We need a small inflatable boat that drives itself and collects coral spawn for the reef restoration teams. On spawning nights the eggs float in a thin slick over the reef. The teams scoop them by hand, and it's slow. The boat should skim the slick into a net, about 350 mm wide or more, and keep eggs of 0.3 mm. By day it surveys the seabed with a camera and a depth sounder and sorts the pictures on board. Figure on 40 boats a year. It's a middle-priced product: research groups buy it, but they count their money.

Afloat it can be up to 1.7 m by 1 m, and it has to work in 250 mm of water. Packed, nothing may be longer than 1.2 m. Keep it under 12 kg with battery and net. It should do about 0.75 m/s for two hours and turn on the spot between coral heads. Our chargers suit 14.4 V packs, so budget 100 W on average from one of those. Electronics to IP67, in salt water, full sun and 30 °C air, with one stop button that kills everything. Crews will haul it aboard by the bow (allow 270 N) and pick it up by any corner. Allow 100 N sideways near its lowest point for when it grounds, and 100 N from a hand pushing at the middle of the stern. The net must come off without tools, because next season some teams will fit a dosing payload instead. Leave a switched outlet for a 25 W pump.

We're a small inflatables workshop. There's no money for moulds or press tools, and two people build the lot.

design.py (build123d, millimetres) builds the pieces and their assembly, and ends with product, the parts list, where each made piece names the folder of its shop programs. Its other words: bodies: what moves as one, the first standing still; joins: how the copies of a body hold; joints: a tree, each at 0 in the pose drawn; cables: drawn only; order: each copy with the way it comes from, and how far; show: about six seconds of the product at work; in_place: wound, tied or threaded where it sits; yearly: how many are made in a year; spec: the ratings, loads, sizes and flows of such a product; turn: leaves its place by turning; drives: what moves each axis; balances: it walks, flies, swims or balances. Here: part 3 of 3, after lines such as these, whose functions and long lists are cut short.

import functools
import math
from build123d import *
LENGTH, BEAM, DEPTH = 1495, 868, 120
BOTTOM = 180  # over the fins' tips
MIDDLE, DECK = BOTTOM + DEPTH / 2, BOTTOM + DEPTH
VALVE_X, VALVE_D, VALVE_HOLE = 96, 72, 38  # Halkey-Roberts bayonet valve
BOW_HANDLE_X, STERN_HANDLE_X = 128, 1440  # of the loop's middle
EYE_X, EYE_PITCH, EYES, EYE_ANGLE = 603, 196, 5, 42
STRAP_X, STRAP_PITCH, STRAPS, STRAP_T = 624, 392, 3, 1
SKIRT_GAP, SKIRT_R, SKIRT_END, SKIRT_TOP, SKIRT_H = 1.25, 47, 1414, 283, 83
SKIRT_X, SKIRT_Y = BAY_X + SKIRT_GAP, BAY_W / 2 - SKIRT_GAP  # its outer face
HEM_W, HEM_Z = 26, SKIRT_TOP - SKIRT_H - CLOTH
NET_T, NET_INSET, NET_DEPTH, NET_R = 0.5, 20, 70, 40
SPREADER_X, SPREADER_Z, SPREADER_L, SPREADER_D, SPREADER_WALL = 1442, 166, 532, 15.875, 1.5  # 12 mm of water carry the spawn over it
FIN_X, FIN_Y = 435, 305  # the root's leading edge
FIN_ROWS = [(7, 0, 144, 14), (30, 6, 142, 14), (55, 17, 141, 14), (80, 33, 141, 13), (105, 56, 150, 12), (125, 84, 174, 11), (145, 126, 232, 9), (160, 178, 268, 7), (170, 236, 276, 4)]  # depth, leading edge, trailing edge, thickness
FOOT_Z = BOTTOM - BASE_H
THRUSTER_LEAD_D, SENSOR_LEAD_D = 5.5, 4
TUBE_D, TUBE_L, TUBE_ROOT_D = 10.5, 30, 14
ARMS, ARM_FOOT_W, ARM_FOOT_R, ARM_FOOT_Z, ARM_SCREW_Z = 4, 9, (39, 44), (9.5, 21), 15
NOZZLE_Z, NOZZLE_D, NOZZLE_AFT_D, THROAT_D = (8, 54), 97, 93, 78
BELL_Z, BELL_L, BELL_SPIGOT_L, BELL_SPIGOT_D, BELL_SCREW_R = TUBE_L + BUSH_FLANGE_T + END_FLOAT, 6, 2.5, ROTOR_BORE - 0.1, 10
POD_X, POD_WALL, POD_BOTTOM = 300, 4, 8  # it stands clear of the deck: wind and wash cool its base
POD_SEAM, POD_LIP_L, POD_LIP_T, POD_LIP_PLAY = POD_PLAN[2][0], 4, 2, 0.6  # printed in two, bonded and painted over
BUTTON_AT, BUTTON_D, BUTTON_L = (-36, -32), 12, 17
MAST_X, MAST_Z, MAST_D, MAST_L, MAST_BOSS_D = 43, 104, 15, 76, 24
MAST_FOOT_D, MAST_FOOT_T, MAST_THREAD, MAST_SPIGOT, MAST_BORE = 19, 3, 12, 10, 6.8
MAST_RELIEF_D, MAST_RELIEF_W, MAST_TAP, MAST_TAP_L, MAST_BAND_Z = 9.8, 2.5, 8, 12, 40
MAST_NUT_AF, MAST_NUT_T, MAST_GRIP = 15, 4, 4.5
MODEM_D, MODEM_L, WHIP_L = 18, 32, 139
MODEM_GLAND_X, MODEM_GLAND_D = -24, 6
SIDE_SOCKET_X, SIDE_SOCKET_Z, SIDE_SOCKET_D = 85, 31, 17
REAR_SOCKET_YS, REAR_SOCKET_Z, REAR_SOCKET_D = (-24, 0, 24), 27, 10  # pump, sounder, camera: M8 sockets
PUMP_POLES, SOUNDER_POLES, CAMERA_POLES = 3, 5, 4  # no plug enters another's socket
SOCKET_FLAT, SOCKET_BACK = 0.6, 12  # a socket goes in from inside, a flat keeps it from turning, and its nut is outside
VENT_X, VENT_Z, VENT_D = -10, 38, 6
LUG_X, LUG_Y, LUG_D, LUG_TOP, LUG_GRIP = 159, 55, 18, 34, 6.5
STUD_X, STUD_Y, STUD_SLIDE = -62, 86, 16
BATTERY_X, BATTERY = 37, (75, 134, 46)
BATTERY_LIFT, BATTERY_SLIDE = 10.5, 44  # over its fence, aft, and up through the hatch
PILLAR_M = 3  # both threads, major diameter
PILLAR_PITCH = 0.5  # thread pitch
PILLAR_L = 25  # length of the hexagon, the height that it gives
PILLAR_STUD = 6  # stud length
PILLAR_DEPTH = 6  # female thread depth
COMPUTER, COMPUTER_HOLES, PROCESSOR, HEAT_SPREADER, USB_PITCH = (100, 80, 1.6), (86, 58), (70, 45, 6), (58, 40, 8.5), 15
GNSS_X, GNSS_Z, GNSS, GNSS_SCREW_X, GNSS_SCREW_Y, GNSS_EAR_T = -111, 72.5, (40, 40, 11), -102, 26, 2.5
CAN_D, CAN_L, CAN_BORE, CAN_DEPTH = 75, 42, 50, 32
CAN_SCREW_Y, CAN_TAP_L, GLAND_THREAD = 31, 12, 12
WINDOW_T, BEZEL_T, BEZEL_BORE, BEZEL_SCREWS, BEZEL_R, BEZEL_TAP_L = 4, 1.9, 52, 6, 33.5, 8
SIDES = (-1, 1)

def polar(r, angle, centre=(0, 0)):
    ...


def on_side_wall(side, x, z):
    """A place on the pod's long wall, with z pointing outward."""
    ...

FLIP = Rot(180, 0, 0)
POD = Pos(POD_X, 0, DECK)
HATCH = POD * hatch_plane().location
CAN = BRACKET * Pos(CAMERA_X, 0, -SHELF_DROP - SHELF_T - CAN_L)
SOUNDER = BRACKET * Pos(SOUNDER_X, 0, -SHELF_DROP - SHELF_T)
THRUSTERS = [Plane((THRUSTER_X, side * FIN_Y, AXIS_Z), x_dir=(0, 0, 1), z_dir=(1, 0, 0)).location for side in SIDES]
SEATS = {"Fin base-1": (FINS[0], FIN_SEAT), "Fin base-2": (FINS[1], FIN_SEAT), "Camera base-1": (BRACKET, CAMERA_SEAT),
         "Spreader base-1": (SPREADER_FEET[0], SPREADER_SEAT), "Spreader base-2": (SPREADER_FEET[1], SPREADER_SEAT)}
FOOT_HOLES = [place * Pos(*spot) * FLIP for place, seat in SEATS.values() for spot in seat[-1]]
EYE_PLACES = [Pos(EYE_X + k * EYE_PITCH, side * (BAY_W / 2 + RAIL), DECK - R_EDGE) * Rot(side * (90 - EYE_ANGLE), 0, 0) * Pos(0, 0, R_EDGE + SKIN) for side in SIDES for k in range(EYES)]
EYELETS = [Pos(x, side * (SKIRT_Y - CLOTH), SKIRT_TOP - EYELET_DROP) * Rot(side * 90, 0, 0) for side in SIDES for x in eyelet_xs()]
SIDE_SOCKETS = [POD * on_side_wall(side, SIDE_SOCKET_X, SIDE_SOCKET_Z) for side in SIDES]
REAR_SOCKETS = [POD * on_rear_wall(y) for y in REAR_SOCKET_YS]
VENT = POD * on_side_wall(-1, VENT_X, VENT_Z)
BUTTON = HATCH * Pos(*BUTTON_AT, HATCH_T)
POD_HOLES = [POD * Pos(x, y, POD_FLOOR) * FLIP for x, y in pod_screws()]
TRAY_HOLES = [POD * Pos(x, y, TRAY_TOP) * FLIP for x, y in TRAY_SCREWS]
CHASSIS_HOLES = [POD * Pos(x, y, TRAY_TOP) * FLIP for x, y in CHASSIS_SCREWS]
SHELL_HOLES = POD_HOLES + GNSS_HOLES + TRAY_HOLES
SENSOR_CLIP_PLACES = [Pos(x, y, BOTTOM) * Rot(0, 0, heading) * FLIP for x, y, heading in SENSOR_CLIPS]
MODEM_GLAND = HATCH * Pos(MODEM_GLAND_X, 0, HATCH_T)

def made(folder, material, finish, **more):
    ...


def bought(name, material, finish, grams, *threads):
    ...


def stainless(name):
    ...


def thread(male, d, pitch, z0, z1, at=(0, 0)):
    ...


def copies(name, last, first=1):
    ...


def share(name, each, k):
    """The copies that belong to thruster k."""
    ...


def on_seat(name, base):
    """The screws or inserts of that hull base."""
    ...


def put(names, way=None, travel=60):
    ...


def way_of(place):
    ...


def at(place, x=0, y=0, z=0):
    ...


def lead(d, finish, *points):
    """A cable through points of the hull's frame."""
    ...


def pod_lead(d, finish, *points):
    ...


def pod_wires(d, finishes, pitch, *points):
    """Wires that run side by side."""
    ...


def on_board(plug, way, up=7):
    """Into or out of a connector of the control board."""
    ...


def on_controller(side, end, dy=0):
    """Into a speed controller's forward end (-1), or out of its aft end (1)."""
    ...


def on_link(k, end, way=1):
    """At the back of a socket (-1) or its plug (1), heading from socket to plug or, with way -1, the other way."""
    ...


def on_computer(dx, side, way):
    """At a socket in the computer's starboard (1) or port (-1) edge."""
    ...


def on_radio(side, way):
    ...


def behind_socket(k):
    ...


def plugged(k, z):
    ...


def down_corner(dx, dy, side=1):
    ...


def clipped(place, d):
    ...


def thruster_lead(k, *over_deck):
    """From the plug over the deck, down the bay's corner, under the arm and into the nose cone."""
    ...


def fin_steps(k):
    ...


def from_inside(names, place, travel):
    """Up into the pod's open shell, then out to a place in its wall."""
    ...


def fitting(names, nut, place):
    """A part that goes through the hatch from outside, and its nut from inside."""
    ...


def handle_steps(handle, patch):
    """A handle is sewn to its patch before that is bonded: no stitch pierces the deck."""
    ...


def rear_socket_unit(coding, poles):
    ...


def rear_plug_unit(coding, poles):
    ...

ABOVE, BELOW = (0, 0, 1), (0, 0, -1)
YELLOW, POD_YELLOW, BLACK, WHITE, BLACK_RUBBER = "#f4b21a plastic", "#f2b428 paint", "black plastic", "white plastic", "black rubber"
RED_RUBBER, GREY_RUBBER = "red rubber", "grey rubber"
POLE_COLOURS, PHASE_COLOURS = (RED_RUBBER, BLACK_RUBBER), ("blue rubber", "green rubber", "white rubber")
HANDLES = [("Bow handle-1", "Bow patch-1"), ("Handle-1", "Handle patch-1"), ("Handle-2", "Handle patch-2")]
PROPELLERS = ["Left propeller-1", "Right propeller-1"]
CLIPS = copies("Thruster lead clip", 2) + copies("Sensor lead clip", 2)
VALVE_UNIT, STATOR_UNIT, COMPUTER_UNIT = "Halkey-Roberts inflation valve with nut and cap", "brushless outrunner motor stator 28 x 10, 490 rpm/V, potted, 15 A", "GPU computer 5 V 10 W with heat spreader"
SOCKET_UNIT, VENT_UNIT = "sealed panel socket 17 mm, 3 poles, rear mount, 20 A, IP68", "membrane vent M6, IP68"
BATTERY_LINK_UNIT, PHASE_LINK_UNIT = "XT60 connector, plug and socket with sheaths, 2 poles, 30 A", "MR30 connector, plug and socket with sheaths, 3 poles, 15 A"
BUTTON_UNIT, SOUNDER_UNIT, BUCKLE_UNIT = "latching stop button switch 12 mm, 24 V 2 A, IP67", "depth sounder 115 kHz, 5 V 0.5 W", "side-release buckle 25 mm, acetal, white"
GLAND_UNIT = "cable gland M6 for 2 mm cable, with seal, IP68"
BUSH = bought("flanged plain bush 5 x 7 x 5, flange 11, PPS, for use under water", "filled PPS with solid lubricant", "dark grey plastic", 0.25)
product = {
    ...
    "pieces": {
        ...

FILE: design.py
        "Rail band": made("rail_band", "fabric", YELLOW),
        "Shoulder tape": made("shoulder_tape", "fabric", YELLOW),
        "Valve ring": made("valve_ring", "fabric", YELLOW),
        "Valve": bought(VALVE_UNIT, "acetal (POM)", "#c4c4c6 plastic", 32, thread(True, 36, 2, 0, -26)),
        "Valve nut": bought(VALVE_UNIT, "acetal (POM)", "#c4c4c6 plastic", 26, thread(False, 36, 2, 0, -31)),
        "Valve cap": bought(VALVE_UNIT, "acetal (POM)", "#aeaeb2 plastic", 7),
        "Deck pad": made("deck_pad", "foam", "#56555c plastic"),
        "Bow patch": made("bow_patch", "fabric", YELLOW),
        "Bow handle": made("bow_handle", "fabric", BLACK),
        "Handle patch": made("handle_patch", "fabric", YELLOW),
        "Handle": made("handle", "fabric", BLACK),
        "Eye patch": made("eye_patch", "fabric", YELLOW),
        "Lacing eye": bought("glue-on lacing eye 9 mm", "PVC", "#77736c plastic", 0.16),
        "Deck stud": made("deck_stud", "PVC", YELLOW),
        "Stud insert": stainless("INSERT M4x6"),
        "Fin base": made("fin_base", "PVC", BLACK),
        "Camera base": made("camera_base", "PVC", BLACK),
        "Spreader base": made("spreader_base", "PVC", BLACK),
        "Thruster lead clip": bought("glue-on cable clip 5.5 mm", "PVC", BLACK, 1.9),
        "Sensor lead clip": bought("glue-on cable clip 4 mm", "PVC", BLACK, 1.8),
        "Base insert": stainless("INSERT M5x8"),
        "Foot screw": stainless("ISO10642 M5x16"),
        "Fin": made("fin", "PA12", BLACK),
        "Stator base": made("stator_base", "PA12", BLACK),
        "Lead grommet": bought("cable grommet 5.5 for a 7 mm hole", "rubber EPDM", BLACK_RUBBER, 0.2),
        "Front bush": BUSH,
        "Rear bush": BUSH,
        "Stator core": bought(STATOR_UNIT, "laminated silicon steel, epoxy coated", "dark grey paint", 24),
        "Stator winding": bought(STATOR_UNIT, "copper, potted", "copper", 20),
        "Shaft": made("shaft", "stainless steel 316", "stainless steel"),
        "Rotor bell": made("rotor_bell", "stainless steel 316", "stainless steel", threads=[thread(False, 3, 0.5, 0, BELL_L, (side * BELL_SCREW_R, 0)) for side in SIDES]),
        "Magnet ring": bought("brushless outrunner motor rotor ring 35 mm, 14 magnets N42SH, coated", "steel ring with neodymium magnets", "nickel", 31),
        "Shaft collar": made("shaft_collar", "stainless steel 316", "stainless steel"),
        "Collar screw": stainless("ISO4026 M3x4"),
        "Left propeller": made("left_propeller", "PA12", "#7c1f22 plastic"),
        "Right propeller": made("right_propeller", "PA12", "#7c1f22 plastic"),
        "Propeller screw": stainless("ISO10642 M3x8"),
        "Nozzle": made("nozzle", "PA12", BLACK),
        "Arm insert": stainless("INSERT M3x4"),
        "Arm screw": stainless("ISO10642 M3x8"),
        "Nose cone": made("nose_cone", "PA12", BLACK),
        "Nose insert": stainless("INSERT M3x6"),
        "Nose screw": stainless("ISO4762 M3x12"),
        "Mount insert": stainless("INSERT M3x6"),
        "Mount screw": stainless("ISO4762 M3x16"),
        "Camera bracket": made("camera_bracket", "PA12", BLACK),
        "Camera housing": made("camera_housing", "acetal (POM)", BLACK),
        "Camera gland": bought("underwater cable gland M12 for 4 mm cable", "PA6", BLACK, 5, thread(True, GLAND_THREAD, 1.5, 0, -8)),
        "Camera module": bought("USB board camera 1920 x 1200 with lens, 5 V 1 W", "FR4", BLACK, 18),
        "Module screw": stainless("ISO4762 M2.5x12"),
        "Window O-ring": {"bought": "ORING 54x2", "material": "rubber EPDM"},
        "Camera window": made("camera_window", "acrylic", "clear"),
        "Camera bezel": made("camera_bezel", "stainless steel 316", "stainless steel"),
        "Bezel screw": stainless("ISO4762 M3x12"),
        "Housing screw": stainless("ISO4762 M4x16"),
        "Sounder": bought(SOUNDER_UNIT, "potted polyurethane", BLACK, 75, thread(True, 10, 1.5, 0, 15)),
        "Sounder nut": stainless("ISO4035 M10"),
        "Pod base": made("pod_base", "aluminium 5052-H32", "aluminium"),
        "Pod chassis": made("pod_chassis", "PA12", BLACK),
        "Floor insert": {"bought": "INSERT M3x4"},
        "Chassis screw": stainless("ISO10642 M3x8"),
        "Tray pad": bought("thermal gap pad 56 x 44 x 2, 6 W/m K, self-adhesive", "silicone", GREY_RUBBER, 15),
        "Computer pad": bought("thermal gap pad 58 x 40 x 3, 6 W/m K, self-adhesive", "silicone", GREY_RUBBER, 21),
        "Tray": made("tray", "aluminium 5052-H32", "aluminium"),
        "Tray screw": stainless("ISO10642 M3x8"),
        "Standoff": {"bought": "STANDOFF M3x6"},
        "Long standoff": {"bought": "STANDOFF M3x20"},
        "Board pillar": bought("male-female hexagon standoff M3 x 25 + 6, 5.5 across flats, brass", "brass", "brass", 5.57,
                               thread(True, PILLAR_M, PILLAR_PITCH, -1.5 * PILLAR_PITCH, -PILLAR_STUD), thread(False, PILLAR_M, PILLAR_PITCH, PILLAR_L, PILLAR_L - PILLAR_DEPTH)),
        "Control board": made("control_board", "FR4", "green"),
        "Computer": bought(COMPUTER_UNIT, "FR4", "#1d3b2a plastic", 75),
        "Heat sink": bought(COMPUTER_UNIT, "aluminium 6063-T6", "black paint", 53),
        "Board screw": stainless("ISO7380 M3x6"),
        "Speed controller": bought("reversible brushless speed controller 7 to 26 V, 30 A, with phase shunts and a motor current limit set to 14 A", "aluminium", "#2b5fa8 paint", 17),
        "Phase socket": bought(PHASE_LINK_UNIT, "PA6", "yellow plastic", 1.5),
        "Phase plug": bought(PHASE_LINK_UNIT, "PA6", "yellow plastic", 1.5),
        "Radio": bought("telemetry radio module 915 MHz, 5 V 1 W", "ABS", "dark grey plastic", 15),
        "Battery": bought("lithium-ion battery pack 14.4 V 15 Ah, 40 A, with protection circuit and thermistor", "lithium-ion cells in PVC sleeve", "#2456a6 plastic", 950),
        "Battery foam": made("battery_foam", "foam", BLACK),
        "Battery socket": bought(BATTERY_LINK_UNIT, "PA6", "yellow plastic", 4),
        "Battery plug": bought(BATTERY_LINK_UNIT, "PA6", "yellow plastic", 3.5),
        "Pod shell": made("pod_shell", "PA12", POD_YELLOW),
        "Pod nose": made("pod_nose", "PA12", POD_YELLOW),
        "Pod gasket": made("pod_gasket", "foam", BLACK_RUBBER),
        "Shell insert": stainless("INSERT M3x4"),
        "Pod screw": stainless("ISO10642 M3x8"),
        "GNSS receiver": bought("GNSS receiver module with compass, 5 V 0.3 W", "ABS", BLACK, 30),
        "Receiver screw": stainless("ISO7380 M3x6"),
        "Thruster socket": bought(SOCKET_UNIT, "PA6", BLACK, 9, thread(True, SIDE_SOCKET_D, 1, 12, -POD_WALL)),
        "Thruster socket nut": bought(SOCKET_UNIT, "PA6", BLACK, 1, thread(False, SIDE_SOCKET_D, 1, 0, 3)),
        "Thruster plug": bought("sealed cable plug 17 mm, 3 poles, 20 A, keyed, IP68", "PA6", BLACK, 16, thread(False, SIDE_SOCKET_D, 1, 3.5, 12)),
        "Pump socket": rear_socket_unit("A", PUMP_POLES),
        "Sounder socket": rear_socket_unit("B", SOUNDER_POLES),
        "Camera socket": rear_socket_unit("A", CAMERA_POLES),
        "Rear socket nut": bought("panel nut M10 x 0.75, 12 across flats", "stainless steel 316", "stainless steel", 1, thread(False, REAR_SOCKET_D, 0.75, 0, 2.5)),
        "Sounder plug": rear_plug_unit("B", SOUNDER_POLES),
        "Camera plug": rear_plug_unit("A", CAMERA_POLES),
        "Socket cap": bought("sealing cap M8", "PA6", BLACK, 1, thread(True, 8, 1, 3, -3.5)),
        "Vent": bought(VENT_UNIT, "stainless steel 316", "#6b5a3c paint", 2, thread(True, VENT_D, 0.75, 0, -7)),
        "Vent nut": bought(VENT_UNIT, "stainless steel 316", "stainless steel", 1, thread(False, VENT_D, 0.75, 0, 3)),
        "Lug screw": stainless("ISO4762 M4x12"),
        "Hatch": made("hatch", "PA12", "#2e323a paint"),
        "Hatch gasket": made("hatch_gasket", "foam", BLACK_RUBBER),
        "Hatch insert": stainless("INSERT M3x4"),
        "Hatch screw": {**stainless("ISO7380 M3x8"), "finish": "blackened steel"},
        "Stop button": bought(BUTTON_UNIT, "aluminium", "black paint", 8, thread(True, BUTTON_D, 0.75, 0, -12)),
        "Button nut": bought(BUTTON_UNIT, "brass, nickel plated", "nickel", 1, thread(False, BUTTON_D, 0.75, 0, 3)),
        "Mast O-ring": {"bought": "ORING 13x2", "material": "rubber EPDM"},
        "Antenna mast": made("antenna_mast", "aluminium 6061-T6", "#b3a08a paint", threads=[thread(True, MAST_THREAD, 1.5, -MAST_RELIEF_W, -MAST_SPIGOT)]),
        "Mast nut": bought("gland lock nut M12 x 1.5", "brass, nickel plated", "nickel", 2.7, thread(False, MAST_THREAD, 1.5, 0, MAST_NUT_T)),
        "Mast band": bought("rubber cable band 15 x 7", "rubber EPDM", BLACK_RUBBER, 0.5),
        "Modem gland": bought(GLAND_UNIT, "PA6", BLACK, 0.7, thread(True, MODEM_GLAND_D, 1, 0, -11)),
        "Modem gland nut": bought(GLAND_UNIT, "PA6", BLACK, 0.15, thread(False, MODEM_GLAND_D, 1, 0, 3)),
        "Modem O-ring": {"bought": "ORING 8x1.5", "material": "rubber EPDM"},
        "Wi-Fi modem": bought("outdoor Wi-Fi modem with antenna feed-through, 5 V 1.5 W", "ASA", BLACK, 18, thread(True, MAST_TAP, 1.25, 0, 2 - MAST_TAP_L), thread(False, 6, 0.75, MODEM_L, MODEM_L - 7)),

        "Whip antenna": bought("whip antenna 915 MHz, 50 ohm", "TPU", BLACK, 14, thread(True, 6, 0.75, 0, -6)),
        "Strap": made("strap", "fabric", WHITE),
        "Buckle socket": bought(BUCKLE_UNIT, "acetal (POM)", WHITE, 3.2),
        "Buckle plug": bought(BUCKLE_UNIT, "acetal (POM)", WHITE, 2.8),
        "Net skirt": made("net_skirt", "fabric", "#b4bccb plastic"),
        "Eyelet": bought("eyelet with washer 5 mm, rim 9.5, stainless", "stainless steel 316", "stainless steel", 0.3),
        "Net hem": made("net_hem", "fabric", WHITE),
        "Net": made("net", "fabric", "clear"),  # 150 micrometre mesh, drawn as a sheet
        "Mouth binding": made("mouth_binding", "fabric", WHITE),
        "Spreader": made("spreader", "stainless steel 316", "stainless steel"),
        "Spreader socket": made("spreader_socket", "PA12", BLACK),
    },
    "bodies": {
        "hull": [],
        **{name: [f"Shaft-{k}", f"Rotor bell-{k}", f"Magnet ring-{k}", f"Shaft collar-{k}", f"Collar screw-{k}", PROPELLERS[k - 1], *share("Propeller screw", 2, k)] for k, name in ((1, "port rotor"), (2, "starboard rotor"))},
    },
    # Inserts are heat-set, and every screw that goes into metal has threadlocker
    "joins": [
        *[[skin, other, "glue"] for skin in ("Bottom skin-1", "Deck skin-1") for other in ("Edge tape-1", "Drop-stitch core-1")],
        *[[name, "Edge tape-1", "glue"] for name in ["Splice strip-1", "Rail band-1", *copies("Shoulder tape", 2)]],
        *[[name, "Deck skin-1", "glue"] for name in ["Valve ring-1", "Deck pad-1", *[patch for _, patch in HANDLES], *copies("Deck stud", 4)]],
        *[[handle, patch, "sew"] for handle, patch in HANDLES],
        *[join for k in range(1, 2 * EYES + 1) for join in ([f"Eye patch-{k}", "Shoulder tape-1", "glue"], [f"Lacing eye-{k}", f"Eye patch-{k}", "glue"])],
        *[[name, "Bottom skin-1", "glue"] for name in [*SEATS, *CLIPS]],
        *[[name, "Spreader-1", "glue"] for name in copies("Spreader socket", 2)],
        *[[name, base, "press"] for base in SEATS for name in on_seat("Base insert", base)],
        *[[f"Stud insert-{k}", f"Deck stud-{k + 2}", "press"] for k in (1, 2)],
        *[[name, f"Stator base-{k}", "press"] for k in (1, 2) for name in [f"Front bush-{k}", f"Rear bush-{k}", *share("Arm insert", ARMS, k), *share("Nose insert", 2, k)]],
        *[[name, f"Nozzle-{k}", "press"] for k in (1, 2) for name in share("Mount insert", 4, k)],
        *[join for k in (1, 2) for join in ([f"Stator core-{k}", f"Stator base-{k}", "glue"], [f"Shaft-{k}", f"Rotor bell-{k}", "weld"], [f"Magnet ring-{k}", f"Rotor bell-{k}", "glue"])],
        ["Pod nose-1", "Pod shell-1", "glue"],
        *[[name, "Pod chassis-1", "press"] for name in copies("Floor insert", len(CHASSIS_HOLES))],
        *[[name, "Pod chassis-1", "glue"] for name in ["Battery socket-1", *copies("Phase socket", 2)]],
        ["Pod gasket-1", "Pod shell-1", "glue"], ["Pod gasket-1", "Pod nose-1", "glue"], ["Hatch gasket-1", "Hatch-1", "glue"],  # by their adhesive backs
        *[[f"Shell insert-{k}", "Pod nose-1" if place.position.X < POD_X + POD_SEAM else "Pod shell-1", "press"] for k, place in enumerate(SHELL_HOLES, 1)],
        *[[name, "Pod shell-1", "press"] for name in copies("Hatch insert", 6)],
        *[[name, "Tray-1", "press"] for name in copies("Standoff", 4) + copies("Long standoff", 4)],
        *[[name, "Tray-1", "glue"] for name in ("Speed controller-1", "Speed controller-2", "Radio-1", "Computer pad-1")],  # thermal adhesive tape
        *[[name, "Pod base-1", "glue"] for name in copies("Tray pad", 2)],
        *[[name, "Hatch-1", "glue"] for name in copies("Battery foam", 2)],
        ["Mast band-1", "Antenna mast-1", "press"],
        *[[name, "Net skirt-1", "sew"] for name in [*copies("Strap", 2 * STRAPS), "Net hem-1"]],
        # a strap is sewn to its socket, and drawn tight through its plug's ladder lock
        *[[f"Strap-{k}", f"Buckle {half}-{k}", how] for k in range(1, 2 * STRAPS + 1) for half, how in (("socket", "sew"), ("plug", "linked"))],
        *[[name, "Net skirt-1", "crimp"] for name in copies("Eyelet", 2 * EYES)],
        ["Net-1", "Net hem-1", "sew"],
        ["Mouth binding-1", "Net-1", "sew"],
    ],
    "joints": [{"name": f"{name} propeller", "type": "hinge", "on": "hull", "moves": f"{name} rotor", "at": at(place, z=TUBE_L / 2), "axis": [1, 0, 0]} for name, place in zip(("port", "starboard"), THRUSTERS)],
    # 490 rpm/V gives 0.0195 N m an ampere: 10 A rated, and 14 A peak, to which its speed controller limits it by the phase shunts. 3,000 rpm take 0.24 N m and give 30 N.
    "drives": [{"joint": f"{name} propeller", "by": [f"Stator core-{k}", f"Magnet ring-{k}"], "rated": 0.2, "peak": 0.28, "speed": 18000, "brake": False} for k, name in ((1, "port"), (2, "starboard"))],
    "balances": True,  # it floats; ashore it rests on both fins and the camera bracket's skid
    # Rails: battery, 14.4 V 30 A, through its plug under the hatch, then J1, fuse F1 and shunt R1 of the control board.
    #   It is taken out to be charged; its thermistor serves its own protection circuit.
    #   Drive rail, 14.4 V 28 A peak: behind relay K1, whose coil the stop button feeds (J6, fuse F5); off, the whole boat is dead.
    #   5 V 3 A: converter U1 on the drive rail, fuse F4, for the computer, the receiver, the radio and the sounder; 3.3 V from U2 for microcontroller U4.
    # Port and starboard motor: a 30 A speed controller each (supply J3, J2; pulses J4, J5), three phase wires to a plug under the hatch and on to the side socket, then the thruster lead.
    #   They are sensorless and have no brake. The left-handed thruster has two phases crossed in its plug, so either pushes the right way on either side.
    # Pump: J7, through the capped rear socket (14.4 V 2 A, fuse F2, switch Q1).
    # Computer: J8; over 52 C at thermistor R11, U4 has it drop to 5 W. Receiver and compass: J9. Radio: J10, with its coaxial lead up the mast. Sounder: J11, through the middle rear socket.
    # Camera, through the starboard rear socket, and Wi-Fi modem: the computer's USB ports.
    # A lead of several cores is drawn as one cable, without its plug at the board
    "cables": [
        thruster_lead(0, (410, -215, 320), (455, -245, 328), (505, -245, 352), (540, -238, 378), (575, -231, 345)),
        thruster_lead(1, (412, 212, 336), (470, 238, 342), (535, 236, 322), (578, 230, 312)),
        # camera and sounder: over the deck, down the starboard corner and forward under the bow
        lead(SENSOR_LEAD_D, BLACK_RUBBER, plugged(2, 24), plugged(2, 34), (515, 70, 312), (545, 170, 308), (580, 212, 304), *down_corner(-4, -8), (570, 200, 171), *clipped(SENSOR_CLIP_PLACES[0], SENSOR_LEAD_D), (440, 72, 154),
             (*at(CAN, 0, 22, CAN_L + 34), 0, -1, 0.1), (*at(CAN, z=CAN_L + 20), *BELOW), (*at(CAN, z=CAN_DEPTH), *BELOW)),
        lead(SENSOR_LEAD_D, BLACK_RUBBER, plugged(1, 24), plugged(1, 34), (524, 50, 310), (552, 160, 306), (572, 222, 307), (594, 240, 302), *down_corner(9, 4), (590, 210, 166), (564, 148, 168), *clipped(SENSOR_CLIP_PLACES[1], SENSOR_LEAD_D), (480, 58, 156),
             (*at(SOUNDER, 0, 22, 30), 0, -1, 0.1), (*at(SOUNDER, z=15), *BELOW), (*at(SOUNDER, z=5), *BELOW)),
        # battery to its plug, its socket to J1, and J3 and J2 to the speed controllers: plus and minus
        *pod_wires(3.5, POLE_COLOURS, 4, (BATTERY_X + BATTERY[0] / 2, 2, 50, 1, 0, 0), (88, 15, 47), (89, 30, 35), (89, 18, 23), on_link(0, 1, -1)),
        *pod_wires(3.5, POLE_COLOURS, 4, on_link(0, -1, -1), (82.2, -48, 21.5, 0, -1, 0), (82.2, -66, 23, 0, -1, 0.3), (66, -84, 36), (20, -84, 40), (-14, -82, 54), (-30, -66, 71), (-30, -53, 75), on_board("J1", BELOW, 16)),
        *pod_wires(2.5, POLE_COLOURS, 3, on_board("J3", ABOVE, 11), (-39, 31, 70), (-40, -20, 70), (-43, -60, 64), (-40, -82, 44), (-20, -88, 26), on_controller(-1, -1)),
        *pod_wires(2.5, POLE_COLOURS, 3, on_board("J2", ABOVE, 11), (-27, 53, 68), (-30, 74, 58), (-28, 86, 38), (-14, 88, 24), on_controller(1, -1)),
        # three phases from each speed controller to its socket under the hatch, and from the plug there to the side socket, long enough to lift the plug out
        *[wire for k, side in enumerate(SIDES, 1) for wire in (
            *pod_wires(2.2, PHASE_COLOURS, 2.6, on_controller(side, 1), (64, side * 87, 27.5), (88, side * 83, 24), on_link(k, -1)),
            *pod_wires(2.2, PHASE_COLOURS[::-1], 2.6, on_link(k, 1), (107, side * 37, 21), (118, side * 49, 21), (114, side * 70, 22), (93, side * 88, 30),
                       (*at(on_side_wall(side, SIDE_SOCKET_X, SIDE_SOCKET_Z), z=-SOCKET_BACK), 0, side, 0)))],
        # pulses to the speed controllers, and the leads of computer and radio
        pod_lead(1.5, GREY_RUBBER, on_board("J4", ABOVE), (-58, 34, 67), (-56, -30, 66), (-52, -66, 56), (-44, -90, 36), (-16, -94, 23), on_controller(-1, -1, 6)),
        pod_lead(1.5, GREY_RUBBER, on_board("J5", ABOVE), (-70, 54, 62), (-56, 78, 48), (-36, 92, 31), (-14, 94, 23), on_controller(1, -1, 6)),
        pod_lead(3, GREY_RUBBER, on_board("J8", ABOVE), (-82, -17, 64), (-70, -50, 60), (-60, -64, 45), (-56, -53, 32), on_computer(0, -1, 1)),
        pod_lead(2, GREY_RUBBER, on_radio(1, 1), (117, 34, 26), (120, 58, 27), (104, 80, 38), (60, 80, 46), (0, 72, 54), (-50, 58, 68), (-76, 30, 68), on_board("J10", BELOW)),
        # from the shell to the tray, each long enough to plug in with the tray 100 below: pump, sounder and camera sockets, and the receiver
        pod_lead(3, GREY_RUBBER, behind_socket(0), (124, -37, 30), (122, -66, 34), (104, -86, 40), (60, -96, 42), (0, -100, 44), (-46, -84, 56), (-62, -48, 72), (-56, 4, 73), (-51, 19, 69), on_board("J7", BELOW, 11)),
        pod_lead(2, GREY_RUBBER, behind_socket(1), (127, 10, 31), (126, 40, 35), (120, 72, 38), (96, 94, 44), (50, 102, 46), (-10, 104, 48), (-60, 88, 54), (-80, 56, 66), (-85, 40, 65), on_board("J11", BELOW)),
        pod_lead(3, BLACK_RUBBER, behind_socket(2), (124, 37, 29), (122, 66, 33), (104, 88, 38), (60, 100, 38), (10, 108, 36), (-30, 100, 36), (-47, 74, 32), on_computer(USB_PITCH / 2, 1, -1)),
        *pod_wires(1.8, (RED_RUBBER, GREY_RUBBER), 2, (GNSS_X + GNSS[0] / 2, 0, GNSS_Z - 4, 1, 0, 0), (-76, -8, 71), (-68, -40, 72), (-62, -76, 62), (-70, -90, 44), (-86, -76, 42), (-90, -56, 58), (-86, -39, 65), on_board("J9", BELOW)),
        # to the hatch, each with a loop that lets it lift by 120: stop button, the radio's coaxial lead, and the modem's lead
        pod_lead(2, RED_RUBBER, (*at(POD.inverse() * BUTTON, 1 - BUTTON_D / 2, 0, 2 - BUTTON_L), -1, 0, 0), (24, -42, 71), (26, -76, 62), (30, -100, 52), (10, -108, 52), (-4, -90, 60), (-8, -50, 68), (-13, -16, 66), on_board("J6", BELOW)),
        pod_lead(2, "copper", on_radio(-1, -1), (117, -34, 26), (120, -58, 27), (100, -78, 42), (60, -76, 52), (20, -76, 54), (4, -62, 68), (8, -20, 71), (30, -2, 70), (MAST_X, 0, 82, *ABOVE), (MAST_X, 0, MAST_Z + MAST_L - MAST_TAP_L + 2, *ABOVE)),
        pod_lead(2, BLACK_RUBBER, on_computer(-USB_PITCH / 2, 1, 1), (-62, 64, 33), (-40, 80, 46), (0, 94, 54), (34, 92, 56), (30, 74, 64), (14, 46, 70), (24, 16, 68), (50, 1, 65),
                 *[(*at(POD.inverse() * MODEM_GLAND, z=z), *way_of(HATCH)) for z in (-11, 11)], (MAST_X + 21, 0, MAST_Z + 8),
                 (MAST_X + 11, 0, MAST_Z + MAST_BAND_Z + 4), (MAST_X + 21, 0, MAST_Z + MAST_L + 16), (MAST_X + 18, 0, MAST_Z + MAST_L + 27), (MAST_X + 8, 0, MAST_Z + MAST_L + 26, -1, 0, -0.2)),
        # cords: the painter on the bow handle, a lashing on the pod's port lug, the ties of the skirt, three that hold the net's lip to the spreader, and two lines across its front
        lead(3, BLACK_RUBBER, (BOW_HANDLE_X - 14, 0, DECK + 20), (104, -34, DECK + 9), (75, -52, DECK + 4), (30, -52, DECK - 7), (8, -56, MIDDLE), (22, -75, BOTTOM + 10), (62, -105, BOTTOM - 20), (70, -112, BOTTOM - 48)),
        lead(4, BLACK_RUBBER, *[(x, y, DECK + 2) for x, y in ((LUG_X + POD_X, -LUG_Y - 28), (440, -135), (400, -168), (355, -160), (325, -172), (335, -200), (365, -205))]),
        *[lead(1.5, GREY_RUBBER, at(eye, z=3), at(eye, z=8), (*at(eyelet, x=-8)[:2], SKIRT_TOP + 2), at(eyelet, x=-2, z=4), at(eyelet, z=-1)) for eye, eyelet in zip(EYE_PLACES, EYELETS)],
        *[lead(1.5, "white rubber", (SKIRT_END - 8, y, HEM_Z - NET_DEPTH + 2.5), *[(x, y, z) for x, z in (polar(SPREADER_D / 2 + 1.5, a, (SPREADER_X, SPREADER_Z)) for a in range(-60, 181, 60))], (SKIRT_END - 8, y + 3, HEM_Z - NET_DEPTH + 3))
          for y in (-150, 0, 150)],
        *[lead(5, "white rubber", (SKIRT_X - 3, y - 70, SKIRT_TOP), (SKIRT_X - 2, y - 30, SKIRT_TOP + 14), (SKIRT_X - 2, y + 30, SKIRT_TOP + 14), (SKIRT_X - 3, y + 70, SKIRT_TOP)) for y in (-80, 80)],
    ],
    "order": [
        put("Bottom skin-1"), put("Edge tape-1", ABOVE, 130), put("Splice strip-1", (-1, 0, 0), 70), put("Drop-stitch core-1", ABOVE, 130),  # the tape is laid round the skin's edge bit by bit
        {"group": "deck", "steps": [put("Deck skin-1"), put("Valve ring-1", BELOW, 20), put("Valve-1", ABOVE, 40), put("Valve nut-1", BELOW, 40),
                                    {**put("Valve cap-1", ABOVE, 20), "turn": {"at": [VALVE_X, 0, DECK], "axis": ABOVE, "angle": 90}}]},
        put("@deck", ABOVE, 60),
        {"put": ["Rail band-1"], "in_place": "wound"}, put("Shoulder tape-1", ABOVE, 30), put("Shoulder tape-2", BELOW, 30),
        put("Deck pad-1", ABOVE, 20), *[step for handle, patch in HANDLES for step in handle_steps(handle, patch)],
        *[step for k, place in enumerate(EYE_PLACES, 1) for step in ({"group": f"eye {k}", "steps": [put(f"Eye patch-{k}"), put(f"Lacing eye-{k}", way_of(place), 20)]}, put(f"@eye {k}", way_of(place), 20))],
        put(copies("Deck stud", 4), ABOVE, 20), put(copies("Stud insert", 2), ABOVE, 20),
        put([*SEATS, *CLIPS], BELOW, 20), put(copies("Base insert", len(FOOT_HOLES)), BELOW, 20),
        {"group": "spreader", "steps": [put("Spreader-1"), put("Spreader socket-1", (0, -1, 0), 40), put("Spreader socket-2", (0, 1, 0), 40)]},
        put("@spreader", BELOW, 30), put(on_seat("Foot screw", "Spreader base-1") + on_seat("Foot screw", "Spreader base-2"), BELOW, 30),
        *fin_steps(1), *fin_steps(2),
        {"group": "camera", "steps": [
            put("Camera housing-1"), put("Camera gland-1", ABOVE, 30), put("Camera module-1", BELOW, 50), put(copies("Module screw", 4), BELOW, 50),
            put("Window O-ring-1", BELOW, 20), put("Camera window-1", BELOW, 20), put("Camera bezel-1", BELOW, 20), put(copies("Bezel screw", BEZEL_SCREWS), BELOW, 20)]},
        {"group": "bracket", "steps": [
            put("Camera bracket-1"), put("Sounder-1", BELOW, 30), {"put": ["Sounder nut-1"], "path": [[0, 0, 12], [0, 60, 0]]},
            put("@camera", BELOW, 80), put(copies("Housing screw", 2), ABOVE, 30)]},
        put("@bracket", BELOW, 30), put(on_seat("Foot screw", "Camera base-1"), BELOW, 30),
        {"group": "chassis", "steps": [put("Pod chassis-1"), put(copies("Floor insert", len(CHASSIS_HOLES)), BELOW, 20), put(["Battery socket-1", *copies("Phase socket", 2)], ABOVE, 20)]},
        {"group": "tray", "steps": [
            put("Tray-1"), put(copies("Standoff", 4) + copies("Long standoff", 4), BELOW, 30), put(["Speed controller-1", "Speed controller-2", "Radio-1", "Computer pad-1"], ABOVE, 20),
            put("@chassis", ABOVE, 30), put(copies("Chassis screw", len(CHASSIS_HOLES)), BELOW, 20),
            put(["Computer-1", "Heat sink-1"], ABOVE, 40), put(copies("Board screw", 4), ABOVE, 30),
            put(copies("Board pillar", 4), ABOVE, 40), put("Control board-1", ABOVE, 30), put(copies("Board screw", 8, 5), ABOVE, 40)]},
        {"group": "base", "steps": [put("Pod base-1"), put(copies("Tray pad", 2), ABOVE, 20)]},
        {"group": "pod", "steps": [
            put("Pod shell-1"), put("Pod nose-1", (-1, 0, 0), 20), put(copies("Shell insert", len(SHELL_HOLES)), BELOW, 20), put(copies("Hatch insert", 6), way_of(HATCH), 20),
            {"put": ["GNSS receiver-1"], "path": [[0, 0, -15], [40, 0, 0], [0, 0, -70]]}, put(copies("Receiver screw", 2), BELOW, 90),
            *[step for k, place in enumerate(SIDE_SOCKETS, 1) for step in (from_inside([f"Thruster socket-{k}"], place, 38), put(f"Thruster socket nut-{k}", way_of(place), 20))],
            from_inside(["Pump socket-1", "Sounder socket-1", "Camera socket-1"], REAR_SOCKETS[0], 30), put(copies("Rear socket nut", 3), (1, 0, 0), 20),
            put("Vent-1", way_of(VENT), 20), from_inside(["Vent nut-1"], VENT, 55),
            put("Pod gasket-1", BELOW, 20), put("@tray", BELOW, 70), put(copies("Tray screw", len(TRAY_HOLES)), BELOW, 20),
            *[{"put": [f"Phase plug-{k}"], "path": [[0, -side * 10, 0], [0, 0, 70]]} for k, side in enumerate(SIDES, 1)],
            put("@base", BELOW, 20), put(copies("Pod screw", len(POD_HOLES)), BELOW, 20)]},
        {"put": ["@pod"], "path": [[-STUD_SLIDE, 0, 0], [0, 0, 60]]}, put(copies("Lug screw", 2), ABOVE, 40),
        *[put(f"Thruster plug-{k}", way_of(place), 30) for k, place in enumerate(SIDE_SOCKETS, 1)], put(["Sounder plug-1", "Camera plug-1", "Socket cap-1"], (1, 0, 0), 20),
        {"put": ["Battery-1"], "path": [[0, 0, BATTERY_LIFT], [BATTERY_SLIDE, 0, 0], [0, 0, 80]]}, {"put": ["Battery plug-1"], "path": [[0, 10, 0], [0, 0, 70]]},
        {"group": "hatch", "steps": [
            put("Hatch-1"), *fitting("Stop button-1", "Button nut-1", BUTTON), *fitting("Modem gland-1", "Modem gland nut-1", MODEM_GLAND),
            put("Mast nut-1", BELOW, 40), put("Mast O-ring-1", ABOVE, 20), put("Antenna mast-1", ABOVE, 30),
            put("Mast band-1", ABOVE, 50), put("Modem O-ring-1", ABOVE, 20), put("Wi-Fi modem-1", ABOVE, 20), put("Whip antenna-1", ABOVE, 20),
            put("Hatch gasket-1", way_of(HATCH * FLIP), 30), put(copies("Battery foam", 2), BELOW, 20)]},
        put("@hatch", way_of(HATCH), 40), put(copies("Hatch screw", 6), way_of(HATCH), 20),
        {"group": "net", "steps": [
            put("Net skirt-1"),
            put(copies("Eyelet", EYES), way_of(EYELETS[0]), 20), put(copies("Eyelet", 2 * EYES, EYES + 1), way_of(EYELETS[-1]), 20),  # then set over their washers
            put("Net hem-1", BELOW, 20), put("Net-1", BELOW, 20), put("Mouth binding-1", (1, 0, 0), 60)]},
        put("@net", ABOVE, 220),
        *[put([f"Buckle socket-{k}", f"Buckle plug-{k}"], ABOVE, 20) for k in range(1, 2 * STRAPS + 1)],
        {"put": copies("Strap", 2 * STRAPS), "in_place": "threaded"},  # they come with the net, already sewn to skirt and socket
    ],
    "show": [
        {"move": {"port propeller": -1440, "starboard propeller": 1440}, "seconds": 2.5, "steady": True},
        {"move": {"port propeller": -720, "starboard propeller": 2160}, "seconds": 1.5, "steady": True},
        {"move": {"port propeller": 720, "starboard propeller": 720}, "seconds": 2, "steady": True},
    ],
    "spec": {
        "grams": 10000,
        "size": [LENGTH, BEAM, None], "volts": 14.4, "watts": 100, "run_hours": 2, "ip": 67,
        "loads": [
            {"in": "Edge tape-1", "bar": 0.7},
            {"on": "Bow handle-1", "newtons": 270, "way": ABOVE},
            {"on": "Spreader-1", "newtons": 100, "way": [-1, 0, 0], "at": [SPREADER_X + SPREADER_D / 2, 0, SPREADER_Z]},
            {"on": "Fin-1", "newtons": 100, "way": [0, 1, 0], "at": [FIN_X + FIN_ROWS[-2][1] + 40, -FIN_Y, FOOT_Z - FIN_ROWS[-2][0]]},
            *[{"on": name, "newtons": 45, "way": [way, 0, 0]} for name, way in zip(PROPELLERS, SIDES)],
        ],
        "flows": [{"of": "water", "bar": 0.1, "in": at(place, *polar(30, 45), NOZZLE_Z[0] + 2), "out": at(place, 30, 0, NOZZLE_Z[1] - 2), "bore": 15} for place in THRUSTERS],
    },
}
